Hobby flyers who buy online want to film a walk or a holiday from the air with something that fits in a daypack. The product is a foldable GPS camera quadcopter, sold as a kit with a handheld remote and two exchangeable battery packs. It holds its position by itself outdoors, and the picture appears on the user's own phone, which the remote holds.

The kit travels by courier, so nothing may swing loose while it is folded. Broken rotor blades are a common reason for returns, so an owner must be able to replace one at home with a small screwdriver. A pack must not go in the wrong way up. It will be flown in dry weather and landed on grass and uneven paths.

The maker is a consumer-electronics firm with its own assembly lines. Its shops and suppliers cover sheet metal, castings, machining, plastics, rubber, springs, fasteners, textiles, electronics, motors and cells.

| Need | Target or limit |
|---|---|
| Volume | 50,000 kits a year |
| Flying mass | under 250 g (regulatory class) |
| Folded aircraft, blades included | 170 x 115 x 75 mm |
| Folded remote, sticks included | 170 x 100 x 50 mm |
| Supply | 3.7 V nominal |
| Hover power | 23 W |
| Hover on one pack, to empty | 0.35 h |
| Full thrust at 3.7 V | 1.5 times the weight |
| Camera view | level to straight down |
| Standing on a slope, rotors stopped | 25° without falling over |
| Phones held | 140 to 165 mm long, 9 mm thick |
| Charging | USB-C, plug bodies up to 12.35 x 6.5 mm; pack full in 3.5 h |
| Air temperature | up to 40 °C |

# The design

## Energy sets the rotors

I budget 200 g, or 1.96 N. Hovering at 23 W for 0.35 h takes 8.05 Wh. At 3.7 V that is 2.18 Ah, so a 2,200 mAh cell (8.14 Wh) just covers it.

Four 149 mm rotors sweep 0.070 m². Their ideal hover power is 1.96^1.5 / √(2 x 1.2 x 0.070) = 6.7 W. I estimate 13 W at the shafts (4 x 5 mN m at 6,200 rpm), which leaves 10 W for losses and electronics.

The other load cases:

- **Arm:** about 1 N of thrust on a full cell, up to 100 mm from the hinge, gives 0.1 N m of bending.
- **Blade root:** 1.7 g with its centre 38 mm from the shaft pulls about 57 N at 9,000 rpm.

## Getting 149 mm rotors into a 115 mm width

| Choice | Option | At the brief's limits | Result |
|---|---|---|---|
| Rotors | 100 mm | shaft power 13 x 149/100 = 19 W, leaving 4 W for all losses | loses |
| | 149 mm, hinged blades | 13 W | chosen |
| Folded arms | all at one level | one pair moves out by a 9.4 mm beam a side: about 119 mm wide | loses |
| | two levels | 100 mm wide | chosen |
| Pack | hatch in the belly | opens the floor where the feet and downward camera sit | loses |
| | tunnel from the tail | floor needs no hatch | chosen |
| Camera drive | servo on the tilt axis | 21 mm camera + 14 mm servo = 35 mm in a 32 mm nose | loses |
| | servo above, geared | servo lies on the deck | chosen |

The front hubs start 36.6 mm above the ground and the rear hubs 25.6 mm. The 11 mm between them lets 9 mm hubs and their beams pass. Front arms fold backward and rear arms forward; the rear pair opens first. Open, front and rear rotors stand 175 mm apart, so their discs clear by 26 mm.

Level with the centre of mass, the belly feet alone reach only about 12 mm to each side. With the centre of mass some 35 mm up, the aircraft would fall over at about 19°. A leg under each rear arm widens the stance to 187 mm. The nearest tipping line is then 27 mm from the centre of mass: atan(27/35) = 38°. A leg on a front arm could not pass the rear arm, so there is none.

## Hinges that close themselves

Each hub turns on a 2.5 mm steel pin pressed into a barrel. A coil spring pushes a two-lobed acetal cam into notches under the hub, and a clip on the pin takes the reaction. If a shell closed the hinge instead, 16 N or more per arm would push on its screws for good.

The open notch lies 5° past the stop, so the cam keeps pressing the arm against it. In a dropped parcel the same detent can't hold the folded arms: it yields at 25 N x 2.05 mm = 51 mN m, which a 9 g motor 100 mm out reaches at six times gravity.

## Torque needed and torque given

| Axis | Needs | Has |
|---|---|---|
| Rotor, 4 | 5 mN m in hover, about 11 at 9,000 rpm (estimates) | 1504 motor, 4,000 rpm/V: 2.39 mN m/A x 6 A = 14 mN m before its own losses, about 13 at the shaft, 8 continuous, so full speed is for bursts; direct drive, two 2 x 5 x 2.5 bearings |
| Arm hinge, 4 | 13 mN m of motor reaction, which can pull an arm off its stop | 17 N x 2.05 mm/rad of ramp = 35 mN m |
| Camera tilt | under 1 mN m of weight, plus ribbon and foam drag | 20 mN m x 36/28 = 26 mN m before losses, about 23 after them, 12 continuous |
| Phone jaw, 2 | to hold a phone of about 2.2 N | 0.28 N m / 47 mm = 6 N on each end at 90°; with a 140 mm phone 0.26 N m / 59 mm = 4.4 N, which at a friction of 0.5 still holds 4.4 N in all |

The camera's 90° takes 116° of the servo's 180°. A squeezed foam washer on one trunnion keeps the camera from rattling in the play of the teeth.

## Blades an owner can change

Each blade swings on the shoulder of one M2 screw and is flung straight by the spin. The net section of its eye is (7 - 3.1) x 1.9 = 7.4 mm², so 57 N gives 8 MPa, or about 24 MPa at the bore's edge, against some 100 MPa for moist PA6-GF30. Both blades of a rotor have that rotor's hand, which makes four of each hand in all.

Every blade screw, in the aircraft or with a spare blade, comes with dry thread locker on it. Bare, it could back out and let the blade fly off, so a used screw must not go back in.

## A pack that goes in one way

Bevels on the pack's back pass the rails under the deck only when it is the right way up. A moulded tab hooks 1.1 mm into the floor. Ribs above allow 0.15 mm of lift, so at least 0.95 mm stays engaged.

The flight current passes a 40 A fuse, a protection switch and a 24 A blade connector, which four motors at 6 A use up before the electronics' 1 A. As the rotors spin up, about 34 A flows for 0.2 s, which is over the connector's rating and just over the cell's 15 C (33 A). Such ratings are for steady current: the surge doubles the contacts' heat, (34/24)² = 2.0, but only for that moment. How warm connector, switch and cell get at a steady 24 A, and with surge upon surge in gusts, is to be tested. The controller must cap the steady total at 24 A and spin the rotors up more slowly. The pack's USB-C charger gives 1 A. The tunnel covers its socket, so packs charge outside the aircraft.

## Materials and processes at 50,000 a year

| Pieces | Material and process | What it asks of the shape |
|---|---|---|
| Shells, frame, spine panel, power button, camera housing, cradle, arm covers, remote | ABS, injection moulded | walls mostly 1.0 to 1.5 mm; shut-off edges lean 3° |
| Arms, blades | PA6-GF30, injection moulded | arms are open channels; blades stay full far aft so that the edge fills |
| Pack halves | PC-ABS, moulded, ultrasonically welded | one flat seam |
| Cams, gears | acetal, moulded | a flat keeps the cam's gate off the barrel |
| Light ring, lamp lenses | PC, moulded | parted at the flange |
| Hinge pins, blade screws | C10C steel, cold headed, nickel plated; dry locker on the screws' threads | pin groove turned, screw thread rolled |
| Detent springs; jaw springs | stainless 304; spring steel, wound | jaw springs handed |
| Board dampers | silicone, moulded | waist strips from the cavity |
| Stick tips | 6061-T6, turned | round |
| Latch guard | PC film, die-cut | flat |
| Circuit boards, six kinds | FR4, reflowed | main board 64 x 34 mm |

Motors, servo, cameras, joysticks, switches, cells, connectors, aerials, clips and standard screws are bought.

## Boards and leads

The main board sits above the pack on four dampers, with the power switch under its button. The satellite antenna lies under the front of the spine with no board above it. The compass sits in the tail, about 70 mm behind the battery leads, which carry the current of all four motors. The video board hangs under the floor, ahead of the downward camera.

Five leads run through each arm, round the hinge pin and up out of the hub, so folding bends them close to the axis. Their soldered ends are potted. A ribbon with a loop follows the camera.

## A remote that folds too

Two aerial bars, which are empty because the film aerial lies in the case, and two phone jaws turn on the four posts that also take the case screws. The jaws' crowned floors let the rubber pads bear on their faces, not on an edge, between 82° and 97° of swing.

## Order of assembly and service

1. Build the arms with motors, leads and lamps.
2. On the frame, fit camera, servo and compass, then the front hinges.
3. On the lower shell, drop in the battery plug and build the rear hinges.
4. Join the two, mount and wire the boards, and solder and pot the arm leads.
5. Fit the button and top shell; screw from below.
6. Fit the downward camera, video board and belly cover, then the blades and pack.
7. Fold the aircraft and lay it in its packing tray of die-cut polyethylene foam, whose grooves clasp the arms and all eight blades from both sides.

A blade is one screw. A broken arm means opening the body and resoldering five leads, which is a workshop job.

## Check against the brief

| Target | Verdict |
|---|---|
| 50,000 a year | not shown: moulded, headed, wound, die-cut or bought pieces and reflowed boards suit it, and only pin grooves and stick tips are turned, but mould cavities and assembly time have to be worked out |
| Under 250 g | to be weighed: 200 g is a budget, and the pieces may come to about 220 g, still inside |
| Folded aircraft | met: 154 x 100 x 65 mm |
| Folded remote | met: 154 x 90 x 45 mm |
| 3.7 V | met: one lithium cell |
| 23 W hover | missed as it stands: 23 W is estimated for 200 g, and 220 g would take about 26 W. About 20 g must come out, starting with the fuselage shells, which may cost stiffness; where the rest can come from has to be worked out |
| 0.35 h hover | missed as it stands: about 0.31 h at 220 g. At 200 g it would be 8.14/23 = 0.354 h, with no real margin; to be tested once the 20 g are out |
| Thrust 1.5 times weight | to be tested; estimated at 1.7 for 200 g, about 1.55 for 220 g, both before the voltage drop in the pack's switch. That is 0.048 V of 3.7 V, or 1.3%, and takes at most 2.6% of the thrust, which leaves about 1.65 and 1.5, with no margin at 220 g. At 40 °C, air about 6% thinner can leave 1.55 and 1.4, so the 20 g must come out for this too |
| Camera level to down | met: 0 to 90° |
| 25° slope | met by calculation: about 38° |
| Phones | met: 9.2 mm groove, 140 to 165 mm |
| Charging | plug room met; time to be tested: 2.2 Ah at 1 A, under 3 h expected |
| 40 °C air | to be tested: main board about 34 K warmer, so 74 °C against its sensors' 85 °C; the cell, usually limited to 60 °C in flight and 45 °C on charge, may need slower charging |
| Nothing loose when folded | missed by the aircraft alone: detents hold the arms only in handling, only friction holds the folded blades, and only friction and the pull of the magnets hold the rotors, so the kit needs a foam tray that grips the arms, all eight blades and the remote's aerial bars; a drop of the packed kit is to be tested |
| Blade change at home | met: one cross-recess screw a blade. It needs fresh thread locker, without which a blade can fly off, so each spare blade comes with a new screw coated with dry locker. The hands are unmarked in the model, so an A or B must be moulded in |
| Pack the right way up | met: upside down, its edges overlap the rails by 0.6 mm |
| Holding position outdoors | to be tested: satellite antenna, compass and downward camera are aboard, but the cell's current flows 11 mm under the compass, which needs correction or a better place |
| Picture on the phone | to be tested for range: the video board has its own aerial |
| Grass and uneven paths | not shown: blades clear level ground by 48 mm, but the landing load on a leg 88 mm from its hinge has to be worked out |

One trade-off I accept; two points stay open:

- Keeping a landing reserve cuts the hover to about 17 minutes at best.
- A front blade touches the ground if the aircraft lands tilted 20° over a front corner (62 mm high, 172 mm out). It needs front feet set wider, for which room must be found.
- The camera has no vibration mount. If test flights show a shaken picture, its cradle needs dampers.

One thing I do not accept is a pack that leaves its safety to the controller. The controller must land on a low cell, but if it fails, an over-drained or overloaded cell can catch fire. So the pack board has a protection switch, two MOSFETs side by side in the minus. It opens when the cell falls under 2.5 V, when more than 30 A flows for 1 s, and at once on a short. So no overload above the cell's 33 A can last. Flight takes 34 A for only 0.2 s and 24 A at steady full thrust, and the controller lands well above 2.5 V.

Warm, the switch and its shunt have 2 mΩ. At 24 A that makes 24² x 0.002 = 1.2 W of heat and a drop of 24 x 0.002 = 0.048 V, which costs thrust. By hand, pulling the pack is still the only hard isolation.

The model that follows does not yet have the weight saving, which must be settled before the moulds are cut. Nor does it have the packing tray, which must be ready before the first parcel leaves.

design.py (build123d, millimetres) builds the pieces and their assembly, and ends with product, the parts list, where each made piece names the folder of its shop programs. Its other words: bodies: what moves as one, the first standing still; joins: how the copies of a body hold; joints: a tree, each at 0 in the pose drawn; stops: copies that meet at the end of a range; couples: gears, screws, belts and cables; followers: pushed along until they touch; springs: their two ends; cables: drawn only; order: each copy with the way it comes from, and how far; show: about six seconds of the product at work; beside: lies by the product; in_place: wound, tied or threaded where it sits; limbs: a latch, tab or flap that bends as part of its piece; yearly: how many are made in a year; spec: the ratings, loads, sizes and flows of such a product; drives: what moves each axis; tools: tool points with their payload; balances: it walks, flies, swims or balances. Part 1 of 3:

FILE: design.py
"""Folding GPS camera quadcopter, folded, with its spare pack and its remote beside it. The nose points to -x."""
import math
from functools import cache

from build123d import *

WALL = 1.2  # fuselage shells
THIN = 1.0  # arms, camera, pack
BOARD_T = 0.8  # the small circuit boards
DRAFT = 1.0
PIN_DRAFT = 0.6  # bosses, ribs and bores
SHUT_OFF = 3  # the edges of openings, where the halves of a mould shut on each other
CORNER_R, ROOT_R = 0.6, 0.3  # inside corners between walls, and at the roots of ribs and bosses
GATE_SINK, GATE_HOLE_D = 0.5, 3.5  # a gate's vestige stands on a flat this deep, or in a hole of the piece next to it
SIDES = (1, -1)  # right, left

# Thread-forming screws: diameter, pilot hole, clearance hole, boss, well for the head
SHELL_D, SHELL_PILOT, SHELL_CLEAR, SHELL_BOSS, SHELL_WELL = 1.7, 1.3, 1.9, 3.5, 3.8
SMALL_D, SMALL_PILOT, SMALL_CLEAR, SMALL_BOSS, SMALL_WELL = 1.4, 1.08, 1.6, 3.1, 3.1

# Fuselage levels
BELLY_Z, FLOOR_Z, DECK_Z, RIM_Z = 7.4, 16, 35, 46
DECK_TOP = DECK_Z + WALL
FLOOR_TOP = FLOOR_Z + WALL

# Plans, right half from tail to nose: x, y, corner radius
NOSE_X, TAIL_X = -68.5, 83
FLANK = [(66, 28, 22), (39, 28, 45), (17, 23.6, 60), (-28, 20.7, 100)]
TOP_PLAN = [(TAIL_X, 0, 70), (80.5, 19, 12), *FLANK, (NOSE_X, 16.2, 6)]
LOWER_PLAN = [(76.2, 21.67, 6), *FLANK, (-40.2, 19.36, 6)]
SPINE_PLAN = [(76, 17.5, 11), (32, 20.4, 250), (-5, 18.6, 200), (-44.4, 13.4, 11), (-46.8, 0, 26)]
BELLY_PLAN = [(55, 17, 9), (24, 17, 60), (-36, 14, 6)]
FLANK_LEAN, SPINE_LEAN = 20, 38
ROOF = dict(x=8, z=55.4, along=620, across=85)  # crest, and the radii of the crown
SPINE = dict(x=-2, z=57.6, along=600, across=125)
SPINE_FOOT_Z = 51.5
PANEL_X, PANEL_L, PANEL_W, PANEL_R, PANEL_Z, SEAM = 19.8, 12, 25, 2, 55.2, 0.3
BUTTON_X, RING_D, BUTTON_D, RING_SEAT_Z, RING_TOP_Z = 43.6, 11, 7.3, 53, 55.6
SHELL_SCREWS = [(x, s * y) for x, y in ((-32.5, 7.5), (58, 20)) for s in SIDES]
BELLY_SCREWS = [(-31.5, 0), (30, 9), (30, -9)]
FEET = [(x, s * y) for x, y in ((-24, 9), (44, 11.5)) for s in SIDES]
GUIDE_RIBS_X = (-10, 4, 18, 68)
TAIL_VENTS_Y, NOSE_VENTS_Y = (-9, -4.5, 0, 4.5, 9), (-6, 0, 6)
BELLY_VENTS_X = range(-14, 16, 4)
POWER_HOLE, FLOOR_LINK_HOLE, DECK_LINK_HOLE = (-22.4, 0), (-20.3, 11.9), (-18.6, 9.3)  # cable ways
LINK_HOLE_L, LINK_HOLE_W = 7.6, 3.4  # passes a 4-way JST SH plug with its ears, 7 x 2.8

# Arms: hinge, height of the hub's underside, length, heading when folded, travel, side of the crank on the right arm, place and depth of the stop's gusset.
# Open, the rotors stand round the centre of mass
FRONT = dict(x=-27, y=17, z=DECK_TOP + 0.4, length=89.5, heading=14.2, travel=110, crank=1, stop=10, gusset=8.6)
REAR = dict(x=39, y=22.5, z=DECK_Z - 9.4, length=100, heading=172.3, travel=118, crank=-1, stop=14.7, gusset=4.8)
ENDS = {"front": FRONT, "rear": REAR}
HUB_R, HUB_H, HUB_FLOOR, SLEEVE_D = 5.5, 9, 2.5, 4.4
NECK_ANGLE, NECK_L, NECK_W, BEAM_W = 22, 21, 10, 9.4
DIHEDRAL, SEAM_Z, BEAM_BELOW, BEAM_ABOVE, BEAM_DRAFT = 4.5, 4.5, 4.2, 3.1, 4
POD_R, POD_Z, POD_TOP, MOUNT_Z, MOUNT_T = 11, 6.3, 15.6, 10.6, 1.6
POD_KEYS, POD_KEY_TOP = (65, 120, 240, 295), 13.3  # ribs that centre the cover's ring on the motor, and end under the bell
LEG_BACK, LEG_L, LEG_W, LEG_DRAFT = 12, 7.6, 9, 2  # a landing leg on each rear arm; one on a front arm could not pass the rear arm as they open
ARM_SCREWS = (0.32, 0.62)  # shares of the length
LAMP_BACK, LENS_L, LENS_W, LENS_T = 22, 9, 3, 1.15

# Hinge detent. Each hinge is closed by its own pin and clip, so its spring pushes on no shell
PIN_D, PIN_L, PIN_PLAY, PIN_HEAD_D, PIN_HEAD_H = 2.5, 20, 0.15, 3.8, 0.7  # PIN_L: above the barrel's floor
CLIP_GROOVE, CLIP_GROOVE_W, CLIP_D, CLIP_T, CLIP_ROOM = 1.9, 0.55, 4.5, 0.5, 0.3  # DIN 6799
BARREL_DEPTH, BARREL_BORE, BARREL_FLOOR, HUB_GAP = 7.8, 8.8, 1.4, 0.4
SLEEVE_H = HUB_H + 0.05
CLIP_Z = BARREL_DEPTH + HUB_GAP + SLEEVE_H
SPIGOTS, SPIGOT_D, SPIGOT_Z = [(FRONT["x"], s * 13.6) for s in SIDES], 2.6, DECK_TOP - BARREL_DEPTH - BARREL_FLOOR  # the front barrels stand in the lower shell
SLOT_PLAY = 0.4  # the shells meet in one round hole; their other fits are slots, this much longer than wide
PRELOAD = 5  # the open notch lies this far past the stop, so that the cam keeps the arm against it
CAM_LIFT, CAM_CREST, CAM_RAMP = 1.5, 4, 42  # the ramps pull the arm home over its last 37 degrees; it takes 0.05 N m to fold it again
CAM_T, CAM_SKIRT, KEY_W, KEY_R = 1.4, 2.5, 1.3, 3.5  # the skirt is on the keys while the spring is still free
CAM_FLAT = (BARREL_BORE - 0.2) / 2 - GATE_SINK  # from the axis to the flat that keeps the cam's gate off the barrel
SPRING_WIRE, SPRING_D, SPRING_COILS, SPRING_FREE = 0.8, 6.6, 3, 9.3
SPRING_L = BARREL_DEPTH + HUB_GAP - 0.1 - CAM_T

# Motor 1504
BELL_D, MOTOR_H, BASE_D, BASE_T, MOTOR_PCD = 19, 12, 15, 2.5, 9.5
STATOR_D, STACK, STACK_Z, TUBE_D, SHAFT_D, TEETH, POLES = 15, 4, 4, 6, 2, 9, 12
MOTOR_SCREWS = [(MOTOR_PCD / 2 * math.cos(math.radians(a)), MOTOR_PCD / 2 * math.sin(math.radians(a))) for a in (0, 120, 240)]

# Blades. Stations: radius from the pivot, leading edge, trailing edge, height, pitch angle, thickness
PIVOT_R, EYE_D, EYE_T, EYE_PLAY = 5.5, 7, 1.9, 0.2
PIVOTS = [(s * PIVOT_R, 0) for s in SIDES]
BLADE = [(2, 2.7, 2.7, 0.95, 0, 1.6), (8, 5.5, 4.6, 1.95, 14, 1.75), (14, 6.9, 6.3, 2.7, 18, 1.75), (20, 7.35, 7.75, 2.9, 17.5, 1.7), (26, 7.5, 8.8, 2.95, 15.5, 1.6), (32, 7.4, 9.4, 3, 13.7, 1.55),
         (38, 7.15, 9.6, 3.05, 12.2, 1.5), (44, 6.75, 9.35, 3.1, 10.9, 1.45), (50, 6.25, 8.7, 3.15, 9.8, 1.4), (56, 5.65, 7.7, 3.2, 8.9, 1.3), (62, 4.95, 6.2, 3.25, 8.1, 1.25),
         (67, 4.2, 4.4, 3.3, 7.5, 1.2), (71, 3.5, 2.6, 3.3, 7, 1.1)]
TIP_PLAN = [(0, -50, 1), (69.6, -3, 3), (68.8, 3.7, 2.2), (0, 50, 1)]  # trims the tip square, with round corners
CAMBER, TRAILING_EDGE = 0.035, 0.35
# Behind the round nose: share of the chord, share of the thickness. The section stays full far aft, so that the melt reaches the trailing edge
FOIL = [(0.02, 0.42), (0.1, 0.8), (0.3, 1), (0.65, 0.93), (0.85, 0.75), (0.95, 0.53)]
SHOULDER_D, SCREW_HEAD_D, SCREW_HEAD_H, SCREW_THREAD_L = 2.9, 5, 1.3, 2.7
THREAD_RELIEF = 0.5
SHOULDER_L = EYE_T + EYE_PLAY
# Folded rotors: hand (1 turns anticlockwise), bearing of the upper blade's pivot, heading of the upper and of the lower blade
ROTORS = {"front right": (1, 92, 199, 182), "front left": (-1, -85, 157.5, 172), "rear right": (-1, 110, -10, -3), "rear left": (1, -51, 10, 4)}
BLADE_ROCK = 1.3  # folded, the two blades of a pair ride over each other within the play of their screws

# Camera and its drive
CAMERA_X, CAMERA_Z, CAMERA_R, CAMERA_HALF, CAMERA_FRONT, LENS_BARREL_D, LENS_REACH = -56, 24, 8.3, 10.5, 9, 11, 12
TRUNNION_D, TRUNNION_PLAY, CHEEK_Y, CHEEK_T = 4, 0.2, 13, 1.6
MODULE, GEAR_TEETH, PINION_TEETH, GEAR_W = 0.5, 36, 28, 2
GEAR_HUB_D, GEAR_HUB_FLATS, SPLINE = 6.4, 5, (3.5, 3)
SERVO_Z = CAMERA_Z + MODULE * (GEAR_TEETH + PINION_TEETH) / 2
SERVO_L, SERVO_T, SERVO_H, SERVO_Y = 16, 2 * (SERVO_Z - DECK_TOP), 14, 8.2
CRADLE_SCREWS = [(-43.4, s * 10.4) for s in SIDES]
CRADLE_DOWELS, DOWEL_D = [(-43.4, s * 6.8) for s in SIDES], 1.6
CAMERA_SCREWS, CAMERA_SEAT, CAMERA_SPIGOT_D, CAMERA_SPIGOT_H = [(3.4, 3.4), (3.4, -3.4)], 1.8, 2.6, 0.6  # x, z; the bosses' spigots line the halves up
DRAG_D, DRAG_T, DRAG_GAP = 7, 2, 1.45  # a foam washer, squeezed on the left trunnion, keeps the camera from rattling in its play

# Pack
PACK_L, PACK_W, PACK_H, CAP_L, CAP_W, PACK_PLAY = 100, 32, 17.2, 5, 37, 0.25
PACK_X, PACK_Z = 75.7, FLOOR_TOP + 0.3 + PACK_H / 2  # the cap's inner face and the seam, in the aircraft
TAB_W, TAB_ROOT, TAB_TIP, TAB_SWING, HOOK_X, HOOK_H = 9, 3.4, -12.2, 7, -9.2, 1.4
TAB_T, PACK_LIFT = 1.4, 0.15  # the tab's thickness at its root, and the pack's play under the deck above the latch
GUARD_X, GUARD_L, GUARD_W, GUARD_R, GUARD_T, GUARD_Z = -6.1, 19, 15.6, 1.5, 0.5, -5.7  # a plate that stops the tab and closes its slot
CELL_L, CELL_W, CELL_T, CELL_BACK, TAPE_T = 70, 27.5, 11.5, -0.2, 0.5
BULKHEAD_X, LEAD_Z, LEAD_SLOT = CELL_BACK - CELL_L - 0.9, 0.3, 2.6  # a wall between cell and board, with a slot for the leads
PACK_BOARD_X, PACK_BOARD_L, PACK_BOARD_W, PACK_BOARD_Z = -82.5, 21, 29.4, -4.2
PACK_BOARD_R = (1.5, 7.5)  # corners at the cell's and at the socket's end
PACK_LEDGES, LEDGE_L = [(BULKHEAD_X - 1.7, s * 9.5) for s in SIDES], 3.4  # carry the board, clear of the cell's solder joints
PACK_PEGS, PACK_PEG_D = [(-88.5, s * 9.7) for s in SIDES], 1.6
USB_X, USB_W, USB_H = -81, 9.2, 3.5  # USB-C receptacle
USB_PROUD, USB_PLUG_W = 1.1, 12.35  # its mouth stands this far beyond the board's edge, and 0.2 under the case's face; the widest USB-C overmould
PLUG_W, PLUG_H, PLUG_L, BLADES_Y = 13, 5, 5, (-3.75, -1.25, 1.25, 3.75)  # blade connector, 2.5 pitch
PLUG_X, PLUG_Z = PACK_X + CAP_L - PACK_L - 0.3, PACK_Z + PACK_BOARD_Z + BOARD_T
FLANGE_W, FLANGE_T, PLUG_PLAY = 17, 1.5, 0.1  # the plug's flange stands in two slots of the lower shell
PLUS_SIDE = -1  # plus lies on the left in pack, plug and main board
PACK_LAMP = (-80, -11.5)
PACK_SWITCHES, PACK_SWITCH_W, PACK_SWITCH_H = [(-81, 1), (-81, 5)], 3.3, 0.8  # two MOSFETs side by side, which cut the minus

# Boards
MAIN_X, MAIN_L, MAIN_W, MAIN_T, MAIN_Z = 32, 64, 34, 1.0, 40.4
MAIN_HOLES = [(MAIN_X + u * 28.2, s * 13.2) for u in SIDES for s in SIDES]
DAMPER_D, DAMPER_NECK, DAMPER_FLANGE, DAMPER_POST = 5.8, 4.2, 1, 2.9
GPS_X, GPS_L, GPS_W, GPS_Z = -15.5, 29, 22, 46
PATCH, PATCH_T, PATCH_FEED = 18, 4, 1.7
GPS_HOLES = [(GPS_X + u * 11.8, -u * 8) for u in SIDES]
COMPASS_X, COMPASS_L, COMPASS_W, COMPASS_Z = 75, 10, 18, 44
COMPASS_PEGS, COMPASS_PEG_D = [(77.4, s * 6.4) for s in SIDES], 1.5
VIDEO_X, VIDEO_L, VIDEO_W, VIDEO_Z = -2, 48, 22, 12
VIDEO_HOLES = [(VIDEO_X - 21, 0), (VIDEO_X + 21, 0)]
FLOW_X, FLOW_W, FLOW_H = 40, 8, 3.6
STRIP_L, STRIP_W, STRIP_T = 16, 5, 0.4  # film aerials
SWITCH_H, SWITCH_TRAVEL, KEY_PLAY = 5, 0.25, 0.35  # a key rests on its switch, with play over its flange
# Where the leads end on the boards, in the aircraft's plan
PHASE_PADS = {"front": (10.5, 16.5, 22.5), "rear": (47, 41, 35)}
LAMP_PADS = {"front": (26.5, 28.5), "rear": (53, 51)}
PAD_Y = 15.2
POTTING_W, POTTING_H = 3.2, 2
POWER_PADS = [(3, s * PLUS_SIDE * 2.4) for s in SIDES]  # plus, minus
MAIN_SOCKETS = {"video": (9.5, 4.6), "servo": (9.5, -4.6), "satellite": (15.2, 0), "compass": (53, 9), "aerial": (61.2, 0)}
GPS_SOCKET, COMPASS_SOCKET = (-3.8, 2), (73.2, 0)
VIDEO_SOCKETS = {"link": (-17.5, 6.5), "camera": (-17.5, -5), "flow": (12.5, -5.5), "aerial": (17.5, 7)}  # they face the belly cover
CELL_PADS = [(-74.6, PLUS_SIDE * y) for y in (3.6, -1.6, -6.2)]  # plus, minus, thermistor, in the pack

# Remote: origin on the floor, midway between the sticks
REMOTE_X, REMOTE_Y, SPARE_X, SPARE_Y = 15.5, -178, -28, -90
REMOTE_WALL, REMOTE_SEAM, REMOTE_FACE = 1.5, 14, 27
REMOTE_PLAN = [(39, -25.5, 4), (44, -30, 4), (75, -30, 9), (77.5, 0, 90), (73.5, 32, 7), (65.2, 33.6, 2), (63, 43, 4.6), (53, 43, 4.6), (48, 37.6, 3), (0, 40, 400)]
STICK_X, STICK_Z, DOME_R, BEZEL_D, STICK_THROW = 58.5, 20, 13, 35, 22
TIP_D, TIP_Z, TIP_H = 9.5, 17.5, 7  # above the stick's pivot
TIP_CHAMFER, TIP_DISH_D, TIP_DISH = 0.5, 6, 0.5
TIP_BORE, TIP_BORE_L, LEVER_D = 3.5, 4.5, 3.5
KEY_AT, KEY_D = (60, 26), 10
REMOTE_LAMPS = [(x, 21) for x in (-8.25, -2.75, 2.75, 8.25)]
AERIAL_AT, AERIAL_NECK, AERIAL_TRAVEL = (-58, 37.4), 35, 90
AERIAL_PLAN = [(-50.5, 39.2, 2), (-2, 40.9, 400), (43, 39.2, 2), (43, 44.2, 2), (-50.5, 47.4, 2)]
GRIP_AT, GRIP_NECK, GRIP_TRAVEL, GRIP_H = (68, -21), -100, 100, 11.5
GRIP_PLAN = [(0.3, -26, 2), (0.3, -42.5, 2), (46, -40.5, 120), (73, -35.5, 2.6), (73, -30.5, 2), (43.8, -30.5, 4), (38.8, -26, 3)]
GRIP_PEGS = [(14, -37.3), (28, -36.8)]  # locate the halves
# The groove takes the end of a phone, 140 to 165 long, between 82 and 97 degrees. Its floor is crowned, so that the pad bears near the phone's middle at any length
PHONE_X, PHONE_Y, PHONE_T, PHONE_CROWN, PHONE_END, PAD_L, PAD_T = 21, -31.5, 9.2, 80, 56, 34, 1
# A torsion spring closes each jaw with 0.28 N m at 90 degrees: 6 N on the phone. Its upper leg stands in an ear of the jaw's eye
GRIP_WIRE, GRIP_COIL_R, GRIP_PITCH, GRIP_COILS, GRIP_PRELOAD = 1.3, 4.9, 1.35, 5, 8
GRIP_EAR_R, GRIP_EAR_W, GRIP_EAR_ANGLE, GRIP_LEG, GRIP_HOOK_R, GRIP_HOOK = 6.3, 4.8, 120, 13, 2, 4.5
EYE_R, TONGUE_T, GRIP_EYE_R, GRIP_TONGUE_T = 4, 3.8, 5, 6
POST_D, FRICTION_CORD, FRICTION_GAP = 5, 1.5, 1.2
POST_SEAT, POST_SPIGOT_D, POST_SPIGOT_H = 7.8, 3.1, 0.9  # the screw's head sits this far under the post's top, below its root; the face stands in the posts
REMOTE_BOARD_L, REMOTE_BOARD_W, REMOTE_BOARD_Y, REMOTE_BOARD_Z, REMOTE_BOARD_T = 146, 43, 9, 12.3, 1.2
PORT_X = REMOTE_BOARD_L / 2 + USB_PROUD + 0.2  # the wall steps in to the USB-C socket
REMOTE_HOLES = [(s * x, y) for x, y in ((44, -8), (48, 25)) for s in SIDES]
REMOTE_CELL_PADS, REMOTE_AERIAL_PAD, REMOTE_PORT_Y = [(24, 2), (24, 5), (24, 8)], (-34, 12), 10.5


def polar(r, angle):
    return r * math.cos(math.radians(angle)), r * math.sin(math.radians(angle))


def tan(angle):
    return math.tan(math.radians(angle))


def both_sides(half):
    """The whole plan from its right half, anticlockwise."""
    return [*half, *((x, -y, r) for x, y, r in reversed(half) if y)]


def outline(corners, z=0, inset=0):
    """A face at height z through corners (x, y, radius), anticlockwise, drawn in by inset."""
    bends = []
    for before, (x, y, r), after in zip([corners[-1], *corners], corners, [*corners[1:], corners[0]]):
        come, go = Vector(x - before[0], y - before[1]).normalized(), Vector(after[0] - x, after[1] - y).normalized()
        turn = math.atan2(come.cross(go).Z, come.dot(go))
        inward = Vector(0, 0, 1).cross(come + go).normalized()
        corner = Vector(x, y, z) + inward * (inset / math.cos(turn / 2))
        r = max(r - math.copysign(1, turn) * inset, 0.3)
        reach = r * abs(math.tan(turn / 2))
        bends.append((corner - come * reach, corner + inward * math.copysign(r / math.cos(turn / 2) - r, turn), corner + go * reach))
    edges = [e for a, b in zip(bends, [*bends[1:], bends[0]]) for e in (Edge.make_three_point_arc(*a), Edge.make_line(a[2], b[0]))]
    return Face(Wire(edges))


def peg(at, d, z0, z1, draft=PIN_DRAFT):
    """A round boss or bore at (x, y): d across at z0, narrowing toward z1."""
    base = Plane((*at, z0), z_dir=(0, 0, math.copysign(1, z1 - z0)))
    if not draft:
        return Solid.make_cylinder(d / 2, abs(z1 - z0), base)
    return Solid.make_cone(d / 2, d / 2 - abs(z1 - z0) * tan(draft), abs(z1 - z0), base)


def pegs(places, d, z0, z1, draft=PIN_DRAFT):
    return [peg(at, d, z0, z1, draft) for at in places]


def pilots(places, d, z0, z1):
    """Cored holes for thread-forming screws: d across at half their depth."""
    return pegs(places, d + abs(z1 - z0) * tan(PIN_DRAFT), z0, z1)


def slotted(at, d, z0, z1, draft=0, turn=0):
    """A bore at (x, y), d across at z0, drawn out along x by SLOT_PLAY."""
    with BuildPart() as bore:
        with BuildSketch(Plane((*at, z0), x_dir=(*polar(1, turn), 0), z_dir=(0, 0, math.copysign(1, z1 - z0)))):
            SlotOverall(d + SLOT_PLAY, d)
        extrude(amount=abs(z1 - z0), taper=draft)
    return bore.part


def pad(at, length, width, z0, z1, r=0, draft=PIN_DRAFT, turn=0):
    """A rib, pad or pocket at (x, y): length by width at z0, narrowing toward z1."""
    with BuildPart() as block:
        with BuildSketch(Plane((*at, z0), x_dir=(*polar(1, turn), 0), z_dir=(0, 0, math.copysign(1, z1 - z0)))):
            RectangleRounded(length, width, r) if r else Rectangle(length, width)
        extrude(amount=abs(z1 - z0), taper=draft)
    return block.part


def drafted(corners, z0, z1, draft=0, inset=0, at=None):
    """A plan drawn from z0 to z1. It has its size, less inset, at the height at (z0 if left out), and narrows toward z1."""
    at, way = z0 if at is None else at, math.copysign(tan(draft), z1 - z0)
    return Solid.make_loft([outline(corners, z, inset / math.cos(math.radians(draft)) + (z - at) * way).outer_wire() for z in (z0, z1)], ruled=True)


def level_edges(part, top):
    return part.faces().sort_by(Axis.Z)[-1 if top else 0].edges()


def largest_roof(part):
    return part.faces().filter_by(lambda face: face.normal_at().Z > 0.9).sort_by(SortBy.AREA)[-1]


def inside_corners(part):
    """The edges at which two faces meet in a hollow, turning by 30 degrees or more."""
    sides = {}
    for face in part.faces():
        for edge in face.edges():
            sides.setdefault(edge, []).append((face.normal_at(edge @ 0.5), edge % 0.5))
    return ShapeList(edge for edge, ((normal, along), *others) in sides.items() if others and normal.cross(others[0][0]).dot(along) < -0.5)


# Skins. Each is given as a solid, drawn in by inset: 0 is the outside, WALL the room inside.

def crown(x, z, along, across, inset):
    """All that lies under a roof which is arched both ways."""
    sections = []
    for at in range(-90, 111, 50):
        top = z - inset - (at - x) ** 2 / (2 * (along - inset))
        eaves = top - 35 ** 2 / (2 * (across - inset))
        arch = Edge.make_spline([(at, -35, eaves), (at, 0, top), (at, 35, eaves)])
        sections.append(Wire([arch, *Wire.make_polygon([(at, 35, eaves), (at, 35, 25), (at, -35, 25), (at, -35, eaves)], close=False).edges()]))
    return Solid.make_loft(sections)


@cache
def top_skin(inset=0):
    with BuildPart() as skin:
        add(drafted(both_sides(TOP_PLAN), RIM_Z - bool(inset), RIM_Z + 10, FLANK_LEAN, inset, RIM_Z))
        add(crown(**ROOF, inset=inset), mode=Mode.INTERSECT)
        fillet(largest_roof(skin).edges(), 2 - inset)
        with BuildPart() as spine:
            add(drafted(both_sides(SPINE_PLAN), SPINE_FOOT_Z - 3, SPINE_FOOT_Z + 6.5, SPINE_LEAN, inset, SPINE_FOOT_Z))
            add(crown(**SPINE, inset=inset), mode=Mode.INTERSECT)
            fillet(largest_roof(spine).edges(), 2.5 - inset)
            add(drafted(both_sides(TOP_PLAN), RIM_Z, RIM_Z + 12, FLANK_LEAN / 2, 1.6 + inset), mode=Mode.INTERSECT)
        fillet(inside_corners(skin.part), CORNER_R + inset)  # the spine's foot
    return skin.part


def hull(plan, rings, inset, edge=0):
    """A tub through rings (z, how far the plan is drawn in, how far its nose and its tail are set back); its lower edge is rounded."""
    (top, *mouth), (bottom, *sole) = rings[0], rings[-1]
    slope = [(b - a) / (rings[-2][0] - bottom) for a, b in zip(rings[-2][1:], sole)]
    if inset:
        rings = [(top + 0.5, *mouth), *rings[1:-1], (bottom + inset, *(v - k * inset for v, k in zip(sole, slope)))]
    with BuildPart() as tub:
        loft([outline(both_sides([(x + nose * (x < -35) - tail * (x > 70), y, r) for x, y, r in plan]), z, side + inset) for z, side, nose, tail in rings])
        if edge:
            fillet(level_edges(tub, False), edge - inset)
    return tub.part


@cache
def frame_skin(inset=0):
    return hull(TOP_PLAN, [(RIM_Z, 0, 0, 0), (DECK_Z, 0.7, 2.5, 0)], inset, WALL + CORNER_R if inset == WALL else 0)


@cache
def lower_skin(inset=0):
    return hull(LOWER_PLAN, [(DECK_Z, 0.7, 0, 0), (26, 1.3, 0, -0.4), (FLOOR_Z, 2.6, 0, -1.5)], inset, 2.2)


@cache
def belly_skin(inset=0):
    return hull(BELLY_PLAN, [(FLOOR_Z, 0, 0, 0), (BELLY_Z, 1.6, 2, 0)], inset, 2.6)


def hinge_at(end, side):
    return end["x"], side * end["y"]


def swing_gap(at, headings, width, reach, mouth, floor, touch):
    """The opening, from its mouth to its floor, in which a neck of that width swings between two headings; its edges are the stops."""
    low, high = sorted(headings)
    a, b = Vector(*polar(width / 2 + 0.03, low - 90)), Vector(*polar(width / 2 + 0.03, high + 90))
    wedge = [a, a + Vector(*polar(reach, low)), Vector(*polar(1.25 * reach, (low + high) / 2)), b + Vector(*polar(reach, high)), b]
    return drafted([(at[0] + p.X, at[1] + p.Y, 0.5) for p in wedge], mouth, floor, SHUT_OFF, at=touch)


def arm_gap(end, side):
    folded, z = end["heading"] + end["crank"] * NECK_ANGLE, end["z"] - HUB_GAP
    with BuildPart() as gap:
        add(swing_gap(hinge_at(end, side), (side * folded, side * (folded + end["crank"] * end["travel"])), NECK_W, 24, z + 11, z, z + 6))
        add(peg(hinge_at(end, side), 2 * HUB_R + 0.7, z + 11, z))
    return gap.part


def behind_stop(end, side, along, length, near, far, z0, z1):
    """A rib beside the open neck: its middle that far along it, from near to far behind the face on which it bears."""
    heading = end["heading"] + end["crank"] * (NECK_ANGLE + end["travel"])
    at = Vector(end["x"], end["y"]) + Vector(*polar(along, heading)) + Vector(*polar((NECK_W + near + far) / 2, heading + 90 * end["crank"]))
    return pad((at.X, side * at.Y), length, far - near, z0, z1, draft=0.5, turn=side * heading)


def stop_ribs(end, z0, z1):
    """The walls against which the open arms bear, and the gussets that tie them to the next boss."""
    return [rib for s in SIDES for rib in (behind_stop(end, s, end["stop"] - 3, 12, -0.5, 1.8, z0, z1), behind_stop(end, s, end["stop"], WALL + 0.4, 0.4, end["gusset"], z0, z1 - 1))]


def barrel_pocket(end, side):
    """The pocket for cam and spring, with its two keys and the boss for the hinge pin."""
    at, top = hinge_at(end, side), end["z"] - HUB_GAP
    floor = top - BARREL_DEPTH
    with BuildPart() as pocket:
        add(peg(at, BARREL_BORE + 0.1, top + 0.5, floor))
        fillet(level_edges(pocket, False), CORNER_R)
        add([pad((at[0] + s * (KEY_R + 1), at[1]), 2, KEY_W + 0.08, floor, top, draft=0.5) for s in SIDES], mode=Mode.SUBTRACT)
        add(peg(at, SLEEVE_D + 0.2, floor, floor + 4.8), mode=Mode.SUBTRACT)
        add(peg(at, PIN_D - 0.04, floor + 5, floor - BARREL_FLOOR, 0))
    return pocket.part


def pin_head_seat(end, side):
    under = end["z"] - HUB_GAP - BARREL_DEPTH - BARREL_FLOOR
    return peg(hinge_at(end, side), PIN_HEAD_D + 0.2, under - 0.01, under + PIN_HEAD_H)


def pin_sockets(end, z):
    """Blind holes for the hinge pins' tips, with a lead-in, in a face at z. The right one is round, and the left one a slot that points to it."""
    right, left = (hinge_at(end, s) for s in SIDES)
    sizes = ((PIN_D + 0.04, z, z + 2.4, 0), (PIN_D + 0.6, z, z + 0.6, 30))
    return [hole for size in sizes for hole in (peg(right, *size), slotted(left, *size, turn=90))]


def barrel(end, side, inset=0):
    top = end["z"] - HUB_GAP
    with BuildPart() as outside:
        add(peg(hinge_at(end, side), 2 * (HUB_R - inset), top, top - BARREL_DEPTH - BARREL_FLOOR + inset))
        fillet(level_edges(outside, False), 1.2 - inset)
    return outside.part


def ring_seat():
    return peg((BUTTON_X, 0), RING_D + 1.6, RING_TOP_Z + 2, RING_TOP_Z - 1.2, 8)


def panel_seat():
    return pad((PANEL_X, 0), PANEL_L + 2 * SEAM + 0.1, PANEL_W + 2 * SEAM + 0.1, PANEL_Z + 3, PANEL_Z, PANEL_R + SEAM, DRAFT)


def make_top_shell():
    pins = [hinge_at(FRONT, s) for s in SIDES]
    room = top_skin(WALL / 2) + pad((0, 0), 170, 60, RIM_Z - 0.5, DECK_Z, draft=0)
    with BuildPart() as shell:
        add(top_skin())
        add(top_skin(WALL), mode=Mode.SUBTRACT)
        with BuildPart():  # bosses and ribs under the roof
            add(pegs(SHELL_SCREWS, SHELL_BOSS + 0.45, 58, DECK_TOP))
            add(pad((FRONT["x"], 0), WALL + 0.5, 2 * FRONT["y"] - 3, 58, RIM_Z + 2.4, 0.7))
            add([pad((CAMERA_X + 3, y), 12, THIN + 0.3, 58, SERVO_Z + SERVO_T / 2 + 0.1, 0.5) for y in (-3, 3)])  # hold the servo down and stiffen the nose
            add(pad((PANEL_X, 0), PANEL_L + 3.4, PANEL_W + 3.4, 58, PANEL_Z - WALL, PANEL_R + 1.5))
            add(peg((BUTTON_X, 0), RING_D + 4, 58, RING_SEAT_Z))
            add(room, mode=Mode.INTERSECT)
        fillet(inside_corners(shell.part), ROOT_R)
        with BuildPart():  # bosses for the hinge pins, and tongues that hook behind the arms' stops
            add(pegs(pins, SLEEVE_D + 0.5, 58, RIM_Z + CLIP_ROOM))
            add([behind_stop(FRONT, s, FRONT["stop"] - 3, WALL + 0.4, near, 7, 58, z) for s in SIDES for near, z in ((-5, RIM_Z), (1.75, RIM_Z - 3.5))])
            add(room, mode=Mode.INTERSECT)
        add([panel_seat(), ring_seat(), peg((BUTTON_X, 0), RING_D + 0.1, 58, RING_SEAT_Z - 1, 0)], mode=Mode.SUBTRACT)
        add(peg((PANEL_X, 0), GATE_HOLE_D, PANEL_Z - WALL, PANEL_Z), mode=Mode.SUBTRACT)  # room for the panel's gate, which the glued panel covers
        add(pilots(SHELL_SCREWS, SHELL_PILOT, DECK_TOP, DECK_TOP + 6.6), mode=Mode.SUBTRACT)
        add(pin_sockets(FRONT, RIM_Z + CLIP_ROOM), mode=Mode.SUBTRACT)
    return shell.part


def make_spine_panel():
    with BuildPart() as panel:
        add(pad((PANEL_X, 0), PANEL_L, PANEL_W, PANEL_Z, PANEL_Z + 3, PANEL_R, 3))
        add(crown(**SPINE, inset=0.1), mode=Mode.INTERSECT)
    return panel.part


def make_light_ring():
    with BuildPart() as ring:
        add(peg((0, 0), RING_D, 0, RING_TOP_Z - RING_SEAT_Z))
        chamfer(level_edges(ring, True), 0.3)
        add(peg((0, 0), RING_D + 3, 0, -1.1))
        add(peg((0, 0), BUTTON_D + 0.3, -1.1, 3, 0.5), mode=Mode.SUBTRACT)
    return ring.part


def make_power_button():
    """Origin on the flange's upper face."""
    top, stem = RING_TOP_Z - RING_SEAT_Z + 1 + KEY_PLAY, RING_SEAT_Z - 1.1 - KEY_PLAY - (MAIN_Z + MAIN_T + SWITCH_H)
    with BuildPart() as button:
        add(peg((0, 0), BUTTON_D, 0, top))
        fillet(level_edges(button, True), 0.5)
        add(peg((0, 0), BUTTON_D + 2.5, 0, -1))
        add(peg((0, 0), BUTTON_D - 2, -1, top - WALL), mode=Mode.SUBTRACT)
        add(peg((0, 0), 2.4, top - WALL, -stem))
    return button.part


def frame_vents():
    tail = [pad((TAIL_X - 1, y), 8, 2.3, RIM_Z + 1, DECK_TOP + 3.5, draft=SHUT_OFF) for y in TAIL_VENTS_Y]
    return tail + [pad((NOSE_X + 1, y), 8, 4.7, RIM_Z + 1, RIM_Z - 2, draft=SHUT_OFF) for y in NOSE_VENTS_Y]


def rear_wire_slot(side):
    """An arc round the rear hinge pin, in which the leads swing with the arm."""
    start = REAR["heading"] - NECK_ANGLE - 154
    with BuildPart() as slot:
        with BuildSketch(Plane.XY.offset(DECK_Z - 2)):
            with Locations(hinge_at(REAR, side)):
                SlotArc(Edge.make_three_point_arc(*(polar(3.75, side * (start - k * (REAR["travel"] + 50) / 2)) for k in range(3))), 2.7)
        extrude(amount=WALL + 2)
    return slot.part


def frame_blind_holes():
    """Holes that open under the deck."""
    clips = pegs([hinge_at(REAR, s) for s in SIDES], CLIP_D + 0.8, DECK_Z, DECK_Z + CLIP_ROOM)
    return clips + pin_sockets(REAR, DECK_Z + CLIP_ROOM) + [pin_head_seat(FRONT, s) for s in SIDES] + pilots(CRADLE_SCREWS, SMALL_PILOT, DECK_Z, DECK_Z + 4.4)


def link_hole(at, z0, z1):
    return pad(at, LINK_HOLE_L, LINK_HOLE_W, z0, z1, 0.5, 0)


def make_middle_frame():
    servo_x, servo_y = CAMERA_X + SERVO_L / 4, SERVO_Y - SERVO_H / 2
    with BuildPart() as frame:
        add(frame_skin())
        add(frame_skin(WALL), mode=Mode.SUBTRACT)
        # On the deck: sockets for the top shell, pin bosses, posts for the boards
        add(pegs(SHELL_SCREWS, SHELL_BOSS + 2.2, DECK_TOP, DECK_TOP + 1))
        add(pegs([hinge_at(REAR, s) for s in SIDES], SLEEVE_D + 0.2, DECK_TOP, DECK_Z + 3.8))
        add([pad((REAR["x"], s * (REAR["y"] + 2.7)), 2, 3, DECK_TOP, DECK_Z + 3.4) for s in SIDES])
        add(pegs(CRADLE_SCREWS, SMALL_BOSS + 0.1, DECK_TOP, DECK_Z + 5.4))
        add(pegs(MAIN_HOLES, DAMPER_D - 1, DECK_TOP, MAIN_Z - DAMPER_FLANGE))
        add(pegs(GPS_HOLES, SMALL_BOSS + 0.3, DECK_TOP, GPS_Z) + pegs(COMPASS_PEGS, 2.8, DECK_TOP, COMPASS_Z))
        fillet(inside_corners(frame.part), ROOT_R)
        # Under the deck: the barrels with their tie, ribs that keep the plug in its slots, and rails that key the pack
        add([barrel(FRONT, s) for s in SIDES])
        add(pad((FRONT["x"], 0), WALL + 0.1, 2 * FRONT["y"], DECK_Z, SPIGOT_Z + 2))
        add([pad((PLUG_X - PLUG_L + 0.9, s * 5.4), 6.6, WALL, DECK_Z, PLUG_Z + PLUG_H + PLUG_PLAY) for s in SIDES])
        add([pad((x, s * (PACK_W / 2 - 0.6)), length, THIN + 0.1, DECK_Z, DECK_Z - 1) for x, length in ((6, 40), (60, 20)) for s in SIDES])
        add([rib & frame_skin(WALL / 2) for rib in stop_ribs(FRONT, DECK_Z, RIM_Z - 0.3)])
        add([arm_gap(FRONT, s) for s in SIDES], mode=Mode.SUBTRACT)
        fillet(inside_corners(frame.part).filter_by_position(Axis.Z, SPIGOT_Z, DECK_Z + WALL / 4), ROOT_R)
        add([barrel_pocket(FRONT, s) for s in SIDES], mode=Mode.SUBTRACT)
        add(frame_vents() + pegs(SHELL_SCREWS, SHELL_BOSS + 0.25, DECK_TOP + 1, DECK_TOP, 4), mode=Mode.SUBTRACT)
        # Seats, which keep their corners: spigots, pegs for dampers and compass, the servo's nest
        add(pegs(SPIGOTS, SPIGOT_D, SPIGOT_Z, SPIGOT_Z - 2.5))
        add(pegs(MAIN_HOLES, DAMPER_POST, MAIN_Z - DAMPER_FLANGE, MAIN_Z + MAIN_T + DAMPER_FLANGE - 0.2, 0))
        add(pegs(COMPASS_PEGS, COMPASS_PEG_D, COMPASS_Z, COMPASS_Z + BOARD_T + 0.8))
        add([pad((servo_x + u * (SERVO_L / 2 + 0.65), servo_y - 2), THIN + 0.1, 8, DECK_TOP, DECK_TOP + 3.5) for u in SIDES])
        add([pad((servo_x + 3 * (s > 0), servo_y + s * (SERVO_H / 2 + 0.65)), 8 - 2 * s, THIN + 0.1, DECK_TOP, DECK_TOP + 2 - 0.5 * s) for s in SIDES])
        # Ribs that keep the pack on its latch, dowels for the cradle, tabs that close the cradle's slots, and skirts that back its cheeks
        add([pad((PACK_X + HOOK_X, s * 10), 16, 2, DECK_Z, PACK_Z + PACK_H / 2 + PACK_LIFT, draft=70) for s in SIDES])
        add(pegs(CRADLE_DOWELS, DOWEL_D, DECK_Z, DECK_Z - WALL, 2))
        for y, length, width, r in ((CHEEK_Y + 1.2, TRUNNION_D, 2.2, 0), (CHEEK_Y + CHEEK_T + 0.9, 11, WALL + 0.1, 0.6)):
            add([pad((CAMERA_X, s * y), length, width, DECK_Z, CAMERA_Z + (TRUNNION_D + TRUNNION_PLAY) / 2, r) for s in SIDES])
        add(frame_blind_holes(), mode=Mode.SUBTRACT)
        add(pegs(SHELL_SCREWS, SHELL_CLEAR, DECK_Z, DECK_TOP, 0), mode=Mode.SUBTRACT)
        add(pilots(MAIN_HOLES, SMALL_PILOT, MAIN_Z + MAIN_T + DAMPER_FLANGE, DECK_TOP + 1) + pilots(GPS_HOLES, SMALL_PILOT, GPS_Z, GPS_Z - 4.5), mode=Mode.SUBTRACT)
        add([rear_wire_slot(s) for s in SIDES], mode=Mode.SUBTRACT)
        add([link_hole(DECK_LINK_HOLE, DECK_Z, DECK_TOP), pad(POWER_HOLE, 5, 7.4, DECK_Z, DECK_TOP, 1.5, 0)], mode=Mode.SUBTRACT)
        add(pad((CAMERA_X, CAMERA_HALF + GEAR_W / 2), 15, GEAR_W + 1.4, DECK_Z, DECK_TOP, 0.5, 0), mode=Mode.SUBTRACT)  # the pinion reaches through
    return frame.part


def pack_mouth():
    """It widens upward behind the pack's cap; the guide ribs keep the pack's play."""
    return pad((PACK_X - 1, 0), 8, PACK_W + 2 * PACK_PLAY + 1.6, DECK_Z + 1, FLOOR_TOP, draft=SHUT_OFF)


def front_barrel_notches():
    return [peg(hinge_at(FRONT, s), 2 * HUB_R + 1.1, DECK_Z + 1, SPIGOT_Z, SHUT_OFF) for s in SIDES]


def lower_wells():
    return pegs(SHELL_SCREWS, SHELL_WELL + 0.35, FLOOR_Z - 1, DECK_Z - WALL, 0.5)


def plug_holder():
    """A wall behind the blade plug, braced on the screw bosses, two slots for its flange, and two ribs on which it lies."""
    back, top = PLUG_X - PLUG_L, PLUG_Z + PLUG_H
    with BuildPart() as holder:
        add(pad((back + FLANGE_T / 2, 0), FLANGE_T + 2 * WALL + 0.4, FLANGE_W + 2 * WALL + 0.4, FLOOR_Z, top, draft=0.5))
        add([pad((back + FLANGE_T / 2, 0), FLANGE_T + 3 * PLUG_PLAY, FLANGE_W + 3 * PLUG_PLAY, top, FLOOR_Z, draft=0.5),
             pad((PLUG_X - PLUG_L / 4, 0), PLUG_L + 1, PLUG_W + 3 * PLUG_PLAY, top, FLOOR_Z, draft=0.5)], mode=Mode.SUBTRACT)
        add([pad((back + 2, s * 3.5), PLUG_L, WALL, FLOOR_Z, PLUG_Z, draft=0.5) for s in SIDES])
        add([pad((back - 3.2, y), 5, WALL + 0.1, FLOOR_Z, top - 0.5, draft=0.5) for _, y in SHELL_SCREWS[:2]])
    return holder.part


def make_lower_shell():
    flow_back = BELLY_Z + WALL + FLOW_H
    beside_seat = lambda at: at.Z > FLOOR_TOP + 0.1 and abs(at.Y) < FLANGE_W / 2 + 0.5 and at.X > PLUG_X - PLUG_L - 0.5 or at.Z < FLOOR_Z - 0.1  # the plug and the flow camera have square corners
    with BuildPart() as shell:
        add(lower_skin())
        add(lower_skin(WALL), mode=Mode.SUBTRACT)
        with BuildPart():
            add([peg(hinge_at(REAR, s), 2 * HUB_R + 0.1, FLOOR_Z, REAR["z"] - HUB_GAP) for s in SIDES])
            add(pegs(SHELL_SCREWS, SHELL_WELL + 2.5, FLOOR_Z, DECK_Z, 0.5))
            add(pegs(SPIGOTS, SPIGOT_D + 2.6, FLOOR_Z, SPIGOT_Z) + [pad((x, y + math.copysign(3, y)), 3.6, 5, FLOOR_Z, SPIGOT_Z) for x, y in SPIGOTS])
            add([pad((x, s * (PACK_W / 2 + PACK_PLAY + 7)), THIN + 0.3, 14, FLOOR_Z, DECK_Z - 3, draft=0.5) for x in GUIDE_RIBS_X for s in SIDES])
            add(plug_holder())
            add(lower_skin(WALL / 2), mode=Mode.INTERSECT)
        # Under the floor: bosses for the belly cover and the video board, and the seat of the flow camera
        add(pegs(BELLY_SCREWS, SMALL_BOSS + 0.1, FLOOR_Z, FLOOR_Z - 4) + pegs(VIDEO_HOLES, SMALL_BOSS + 0.1, FLOOR_Z, VIDEO_Z + BOARD_T))
        add([pad((FLOW_X + 1, s * (FLOW_W / 2 + 0.6)), FLOW_W, THIN + 0.1, FLOOR_Z, flow_back - 2) for s in SIDES])
        add(pad((FLOW_X + FLOW_W / 2 + 0.6, 0), THIN + 0.1, FLOW_W + 2.3, FLOOR_Z, flow_back - 2))
        add([pad((FLOW_X + 0.5, s * 2), FLOW_W, THIN + 0.1, FLOOR_Z, flow_back) for s in SIDES])
        fillet(inside_corners(shell.part).filter_by(lambda edge: not beside_seat(edge.center())), ROOT_R)
        add([barrel(REAR, s) for s in SIDES] + [rib & lower_skin(WALL / 2) for rib in stop_ribs(REAR, FLOOR_Z, DECK_Z - 0.3)])
        add([pad((27, s * 10), 82, WALL, FLOOR_Z, PACK_Z - PACK_H / 2) for s in SIDES])  # the pack slides on these
        add([cut for s in SIDES for cut in (arm_gap(REAR, s), barrel_pocket(REAR, s), pin_head_seat(REAR, s))], mode=Mode.SUBTRACT)
        add([pack_mouth(), *front_barrel_notches(), *lower_wells(), *(slotted(at, SPIGOT_D + 0.15, SPIGOT_Z, FLOOR_TOP + 0.5, PIN_DRAFT) for at in SPIGOTS)], mode=Mode.SUBTRACT)
        add(pegs(SHELL_SCREWS, SHELL_CLEAR, DECK_Z - 2, DECK_Z, 0) + pilots(BELLY_SCREWS, SMALL_PILOT, FLOOR_Z - 4, FLOOR_Z + 0.2), mode=Mode.SUBTRACT)
        add([link_hole(FLOOR_LINK_HOLE, FLOOR_Z - 1, FLOOR_TOP + 0.1), *pilots(VIDEO_HOLES, SMALL_PILOT, VIDEO_Z + BOARD_T, FLOOR_Z + 0.5)], mode=Mode.SUBTRACT)
        # The latch: a window for the hook, a bar behind it, and a notch for the thumb
        add(pad((PACK_X + HOOK_X - 1.9, 0), 4.2, TAB_W + 1, FLOOR_Z - 1, FLOOR_TOP + 1, 0.5, 0), mode=Mode.SUBTRACT)
        add(pad((PACK_X, 0), -2 * (HOOK_X + 3.1), TAB_W + 5, FLOOR_Z - 1, FLOOR_TOP + 1, 2.5, 0), mode=Mode.SUBTRACT)
    return shell.part


def foot(at, inset=0):
    with BuildPart() as leg:
        add(pad(at, 11 - 2 * inset, 5.4 - 2 * inset, BELLY_Z + 3, inset, 2.6 - inset, 4))
        if not inset:
            fillet(level_edges(leg, False), 0.8)
    return leg.part


def ribbon_notch():
    return pad((BELLY_PLAN[-1][0], -5), 5, 5.6, FLOOR_Z + 1, FLOOR_Z - 1.2, draft=SHUT_OFF)


def belly_wells():
    return pegs(BELLY_SCREWS, SMALL_WELL + 0.1, BELLY_Z - 0.5, FLOOR_Z - 4 - THIN)


def make_belly_cover():  # it carries no board and no lead
    with BuildPart() as cover:
        add([belly_skin(), *(foot(at) for at in FEET)])
        add([belly_skin(WALL), *(foot(at, WALL) for at in FEET)], mode=Mode.SUBTRACT)
        with BuildPart():
            add(pegs(BELLY_SCREWS, SMALL_WELL + 2.2, BELLY_Z, FLOOR_Z - 3.2))
            add(belly_skin(WALL / 2), mode=Mode.INTERSECT)
        add(pegs(BELLY_SCREWS, SMALL_BOSS + 0.3, FLOOR_Z - 3, FLOOR_Z - 4, 4), mode=Mode.SUBTRACT)
        add([*belly_wells(), ribbon_notch(), *pegs(BELLY_SCREWS, SMALL_CLEAR, BELLY_Z, FLOOR_Z, 0)], mode=Mode.SUBTRACT)
        add(peg((FLOW_X, 0), 5.6, BELLY_Z, BELLY_Z + 2, 0), mode=Mode.SUBTRACT)
        add([pad((x, 0), 1.6, 15, BELLY_Z, BELLY_Z + 2, 0.7, 0) for x in BELLY_VENTS_X], mode=Mode.SUBTRACT)
    return cover.part


# Arms: built along +x from the hinge, the hub's underside at z = 0. hand is the side to which the neck is cranked.

SEAM_PLANE = Plane((0, 0, SEAM_Z), x_dir=(1, 0, tan(DIHEDRAL)), z_dir=(-tan(DIHEDRAL), 0, 1))


def seam_z(x):
    return SEAM_Z + x * tan(DIHEDRAL)


def beam_y(end, x):
    """How far the beam's centre line stands aside."""
    knee_x, knee_y = polar(NECK_L, NECK_ANGLE)
    return min(x * tan(NECK_ANGLE), knee_y * (end["length"] - x) / (end["length"] - knee_x))


def beam(end, hand, way, inset):
    """The half of the beam above (way 1) or below (-1) its seam; it runs 1 past the seam."""
    length, knee_x = end["length"], polar(NECK_L, NECK_ANGLE)[0]
    neck, slim, flare = NECK_W / 2 / math.cos(math.radians(NECK_ANGLE)), length - 19, length - 4
    edge = lambda s: [(-s * NECK_W / 2 * math.sin(math.radians(NECK_ANGLE)), s * NECK_W / 2 * math.cos(math.radians(NECK_ANGLE)), 0),
                      (knee_x - s * 0.8, beam_y(end, knee_x) + s * (neck - 0.33), 19 + s * 5),
                      (slim, beam_y(end, slim) + s * BEAM_W / 2, 30), (flare, beam_y(end, flare) + s * 7.5, 0)]
    corners = [(x, hand * y, r) for x, y, r in edge(-1) + edge(1)[::-1]][::hand]
    depth = (BEAM_ABOVE if way > 0 else BEAM_BELOW) - inset
    with BuildPart() as half:
        add(drafted([(x, y, r or 3) for x, y, r in corners], -way * (1 + inset), way * depth, BEAM_DRAFT, inset, 0))
        fillet(level_edges(half, way > 0), 2 - inset)
    return half.part.moved(SEAM_PLANE.location)


def knuckle(x, r, z_end, edge, way, inset):
    """Half of the hub or of the motor pod, from 2 past the seam to z_end."""
    with BuildPart() as round_end:
        add(peg((x, 0), 2 * (r - inset + (2 + inset) * tan(1.5)), seam_z(x) - way * (2 + inset), z_end, 1.5))
        if edge - inset > 0.2:
            fillet(level_edges(round_end, way > 0), edge - inset)
    return round_end.part

def leg(end, hand, inset):
    x = end["length"] - LEG_BACK
    with BuildPart() as strut:
        add(pad((x, hand * beam_y(end, x)), LEG_L - 2 * inset, LEG_W - 2 * inset, seam_z(x) - 2, inset - end["z"], 3 - inset, LEG_DRAFT))
        if not inset:
            fillet(level_edges(strut, False), 1.2)
    return strut.part


@cache
def arm_skin(which, hand, way, inset=0):
    end = ENDS[which]
    hub_end, pod_end = (HUB_H - inset, POD_TOP) if way > 0 else (inset * HUB_FLOOR / THIN, POD_Z + inset)
    with BuildPart() as skin:
        add(beam(end, hand, way, inset))
        add(knuckle(0, HUB_R, hub_end, 0.6, way, inset))
        add(knuckle(end["length"], POD_R, pod_end, 0.4 if way > 0 else 2.4, way, inset))
        if which == "rear" and way < 0:
            add(leg(end, hand, inset))
    return skin.part


def arm_screws(end, hand):
    return [(k * end["length"], hand * beam_y(end, k * end["length"])) for k in ARM_SCREWS]


def screw_seat_z(x):
    return seam_z(x) - BEAM_BELOW + 1.4


def lamp_place(end, hand):
    """On the inner face of the beam's floor."""
    x = end["length"] - LAMP_BACK
    slant = math.degrees(math.atan(beam_y(end, x) / LAMP_BACK))
    return SEAM_PLANE.location * Location((x, hand * beam_y(end, x), THIN - BEAM_BELOW), (0, 0, -hand * slant))


def arm_wells(end, hand):
    wells = [peg(at, SMALL_WELL + 0.05, screw_seat_z(at[0]) - 2.5, screw_seat_z(at[0])) for at in arm_screws(end, hand)]
    return wells + [peg((end["length"], 0), MOTOR_PCD + 4.3, POD_Z - 1, MOUNT_Z - MOUNT_T, 4)]


def lobes(d, turn=0):
    """Two lobes within a diameter d, across the hinge axis: crests CAM_LIFT above z = 0, and helical ramps to both sides."""
    def section(y):
        flanks = [[(s * y * tan(CAM_CREST + k * CAM_RAMP), y, CAM_LIFT * (1 - k)) for k in (0, 0.3, 0.6, 0.9, 1.12)] for s in SIDES]
        return Wire([*map(Edge.make_spline, flanks), *(Edge.make_line(flanks[0][k], flanks[1][k]) for k in (0, -1))])

    lobe = Solid.make_loft([section(0.6), section(d / 2 + 1)], ruled=True) & peg((0, 0), d, -1, CAM_LIFT + 1, 0)
    return [lobe.rotate(Axis.Z, turn + half) for half in (0, 180)]


def detent_notches(end, side):
    """One pair of notches for the folded arm, and one just past the open stop."""
    return [notch for angle in (0, end["travel"] + PRELOAD) for notch in lobes(BARREL_BORE, -side * (end["heading"] + end["crank"] * angle))]


def pod_keys(end):
    """Ribs in the pod that rise inside the cover's ring."""
    length = end["length"]
    with BuildPart() as room:
        add(knuckle(length, POD_R, POD_Z + THIN / 2, 2.4, -1, THIN / 2))
        split(bisect_by=SEAM_PLANE, keep=Keep.BOTTOM)
        add(knuckle(length, POD_R, POD_TOP, 0, 1, THIN + 0.05))
    return [pad(tuple(Vector(length, 0) + Vector(*polar(POD_R - 2, a)))[:2], 2.7, THIN + 0.1, POD_Z, POD_KEY_TOP, turn=a) & room.part for a in POD_KEYS]


def make_arm(which, side):  # hub, detent, bosses, leg and lamp window
    end = ENDS[which]
    hand, pod = side * end["crank"], (end["length"], 0)
    with BuildPart() as arm:
        add(arm_skin(which, hand, -1))
        add(arm_skin(which, hand, -1, THIN), mode=Mode.SUBTRACT)
        split(bisect_by=SEAM_PLANE, keep=Keep.BOTTOM)
        add(peg((0, 0), 2 * HUB_R - THIN, 0.5, HUB_FLOOR, 4))
        add(peg((0, 0), SLEEVE_D + 0.15, HUB_FLOOR, SLEEVE_H))
        add(peg(pod, MOTOR_PCD + 6.4, POD_Z + 0.5, MOUNT_Z, 4))
        add(pod_keys(end))
        add([peg(at, SMALL_WELL + 2.1, screw_seat_z(at[0]) - 0.7, screw_seat_z(at[0]) + THIN) for at in arm_screws(end, hand)])
        add(arm_wells(end, hand), mode=Mode.SUBTRACT)
        add(pegs(arm_screws(end, hand), SMALL_CLEAR, 0, POD_TOP, 0), mode=Mode.SUBTRACT)
        add(pegs([(pod[0] + x, y) for x, y in MOTOR_SCREWS], 1.8, 0, POD_TOP, 0) + [peg(pod, 4.6, 0, POD_TOP, 0)], mode=Mode.SUBTRACT)
        add(peg((0, 0), PIN_D + PIN_PLAY, -1, POD_TOP, 0), mode=Mode.SUBTRACT)
        add(detent_notches(end, side), mode=Mode.SUBTRACT)
        lamp = lamp_place(end, hand)
        add(pad((lamp.position.X, lamp.position.Y), LENS_L + 0.35, LENS_W + 0.15, lamp.position.Z - 2, lamp.position.Z + 1, 1.4, 0, lamp.orientation.Z), mode=Mode.SUBTRACT)
    return arm.part


def lead_opening(hand):
    """The open back of the hub's lid, through which the leads rise."""
    with BuildPart() as opening:
        with BuildSketch(Plane.XY.offset(HUB_H - 1.5)):
            Circle(HUB_R - THIN - 0.15)
            with Locations(polar(4.2, 180 + hand * NECK_ANGLE)):
                Rectangle(7, 12, rotation=hand * NECK_ANGLE, mode=Mode.INTERSECT)
            Circle(SLEEVE_D / 2 + 0.1)
        extrude(amount=3)
    return opening.part


def make_arm_cover(which, side):
    end = ENDS[which]
    hand = side * end["crank"]
    with BuildPart() as cover:
        add(arm_skin(which, hand, 1))
        add(arm_skin(which, hand, 1, THIN), mode=Mode.SUBTRACT)
        split(bisect_by=SEAM_PLANE, keep=Keep.TOP)
        add(lead_opening(hand), mode=Mode.SUBTRACT)
        for at in arm_screws(end, hand):
            add(peg(at, SMALL_BOSS + 0.05, seam_z(at[0]) + BEAM_ABOVE - 0.5, screw_seat_z(at[0]) + THIN))
            add(pilots([at], SMALL_PILOT, screw_seat_z(at[0]) + THIN, screw_seat_z(at[0]) + 4.7), mode=Mode.SUBTRACT)
    return cover.part


def make_lamp_lens():
    with BuildPart() as lens:
        add(pad((0, 0), LENS_L, LENS_W, 0, -1.3, 1.4, 3))
        fillet(level_edges(lens, False), 0.4)
        add(pad((0, 0), LENS_L + 2.4, LENS_W + 1.4, 0, LENS_T, 1, 1))
    return lens.part


def make_lamp():
    with BuildPart() as lamp:
        add(pad((0, 0), LENS_L, LENS_W + 0.4, 0, 0.9, 0.4, 0))
    return lamp.part


def make_detent_cam():
    with BuildPart() as cam:
        add(peg((0, 0), BARREL_BORE - 0.2, 0, -CAM_T - CAM_SKIRT, 0.5))
        add(peg((0, 0), SPRING_D + 0.3, -CAM_T - CAM_SKIRT, -CAM_T, 0.5), mode=Mode.SUBTRACT)
        add([lobe.moved(Pos(0, 0, 0.08)) for lobe in lobes(BARREL_BORE - 0.5)])
        keyways = [(s * (KEY_R + 0.6), 0) for s in SIDES]
        add([pad(at, 1.4, KEY_W + 0.28, -CAM_T, 2, draft=0) for at in keyways], mode=Mode.SUBTRACT)
        add([pad(at, 3.4, KEY_W + 0.28 + 2 * CAM_SKIRT * tan(10), -CAM_T - CAM_SKIRT, -CAM_T, draft=10) for at in keyways], mode=Mode.SUBTRACT)  # their lead-in
        add([pad((0, s * (CAM_FLAT + 1)), 6, 2, -CAM_T, 2, draft=0) for s in SIDES], mode=Mode.SUBTRACT)  # a flat on each side, so that it fits either way round
        add(pad((0, 0), 4.3, 2 * BARREL_BORE, -CAM_T - CAM_SKIRT, -CAM_T, draft=SHUT_OFF), mode=Mode.SUBTRACT)  # the skirt is open under the flats
        add(peg((0, 0), PIN_D + 0.2, -3, 2, 0), mode=Mode.SUBTRACT)
    return cam.part
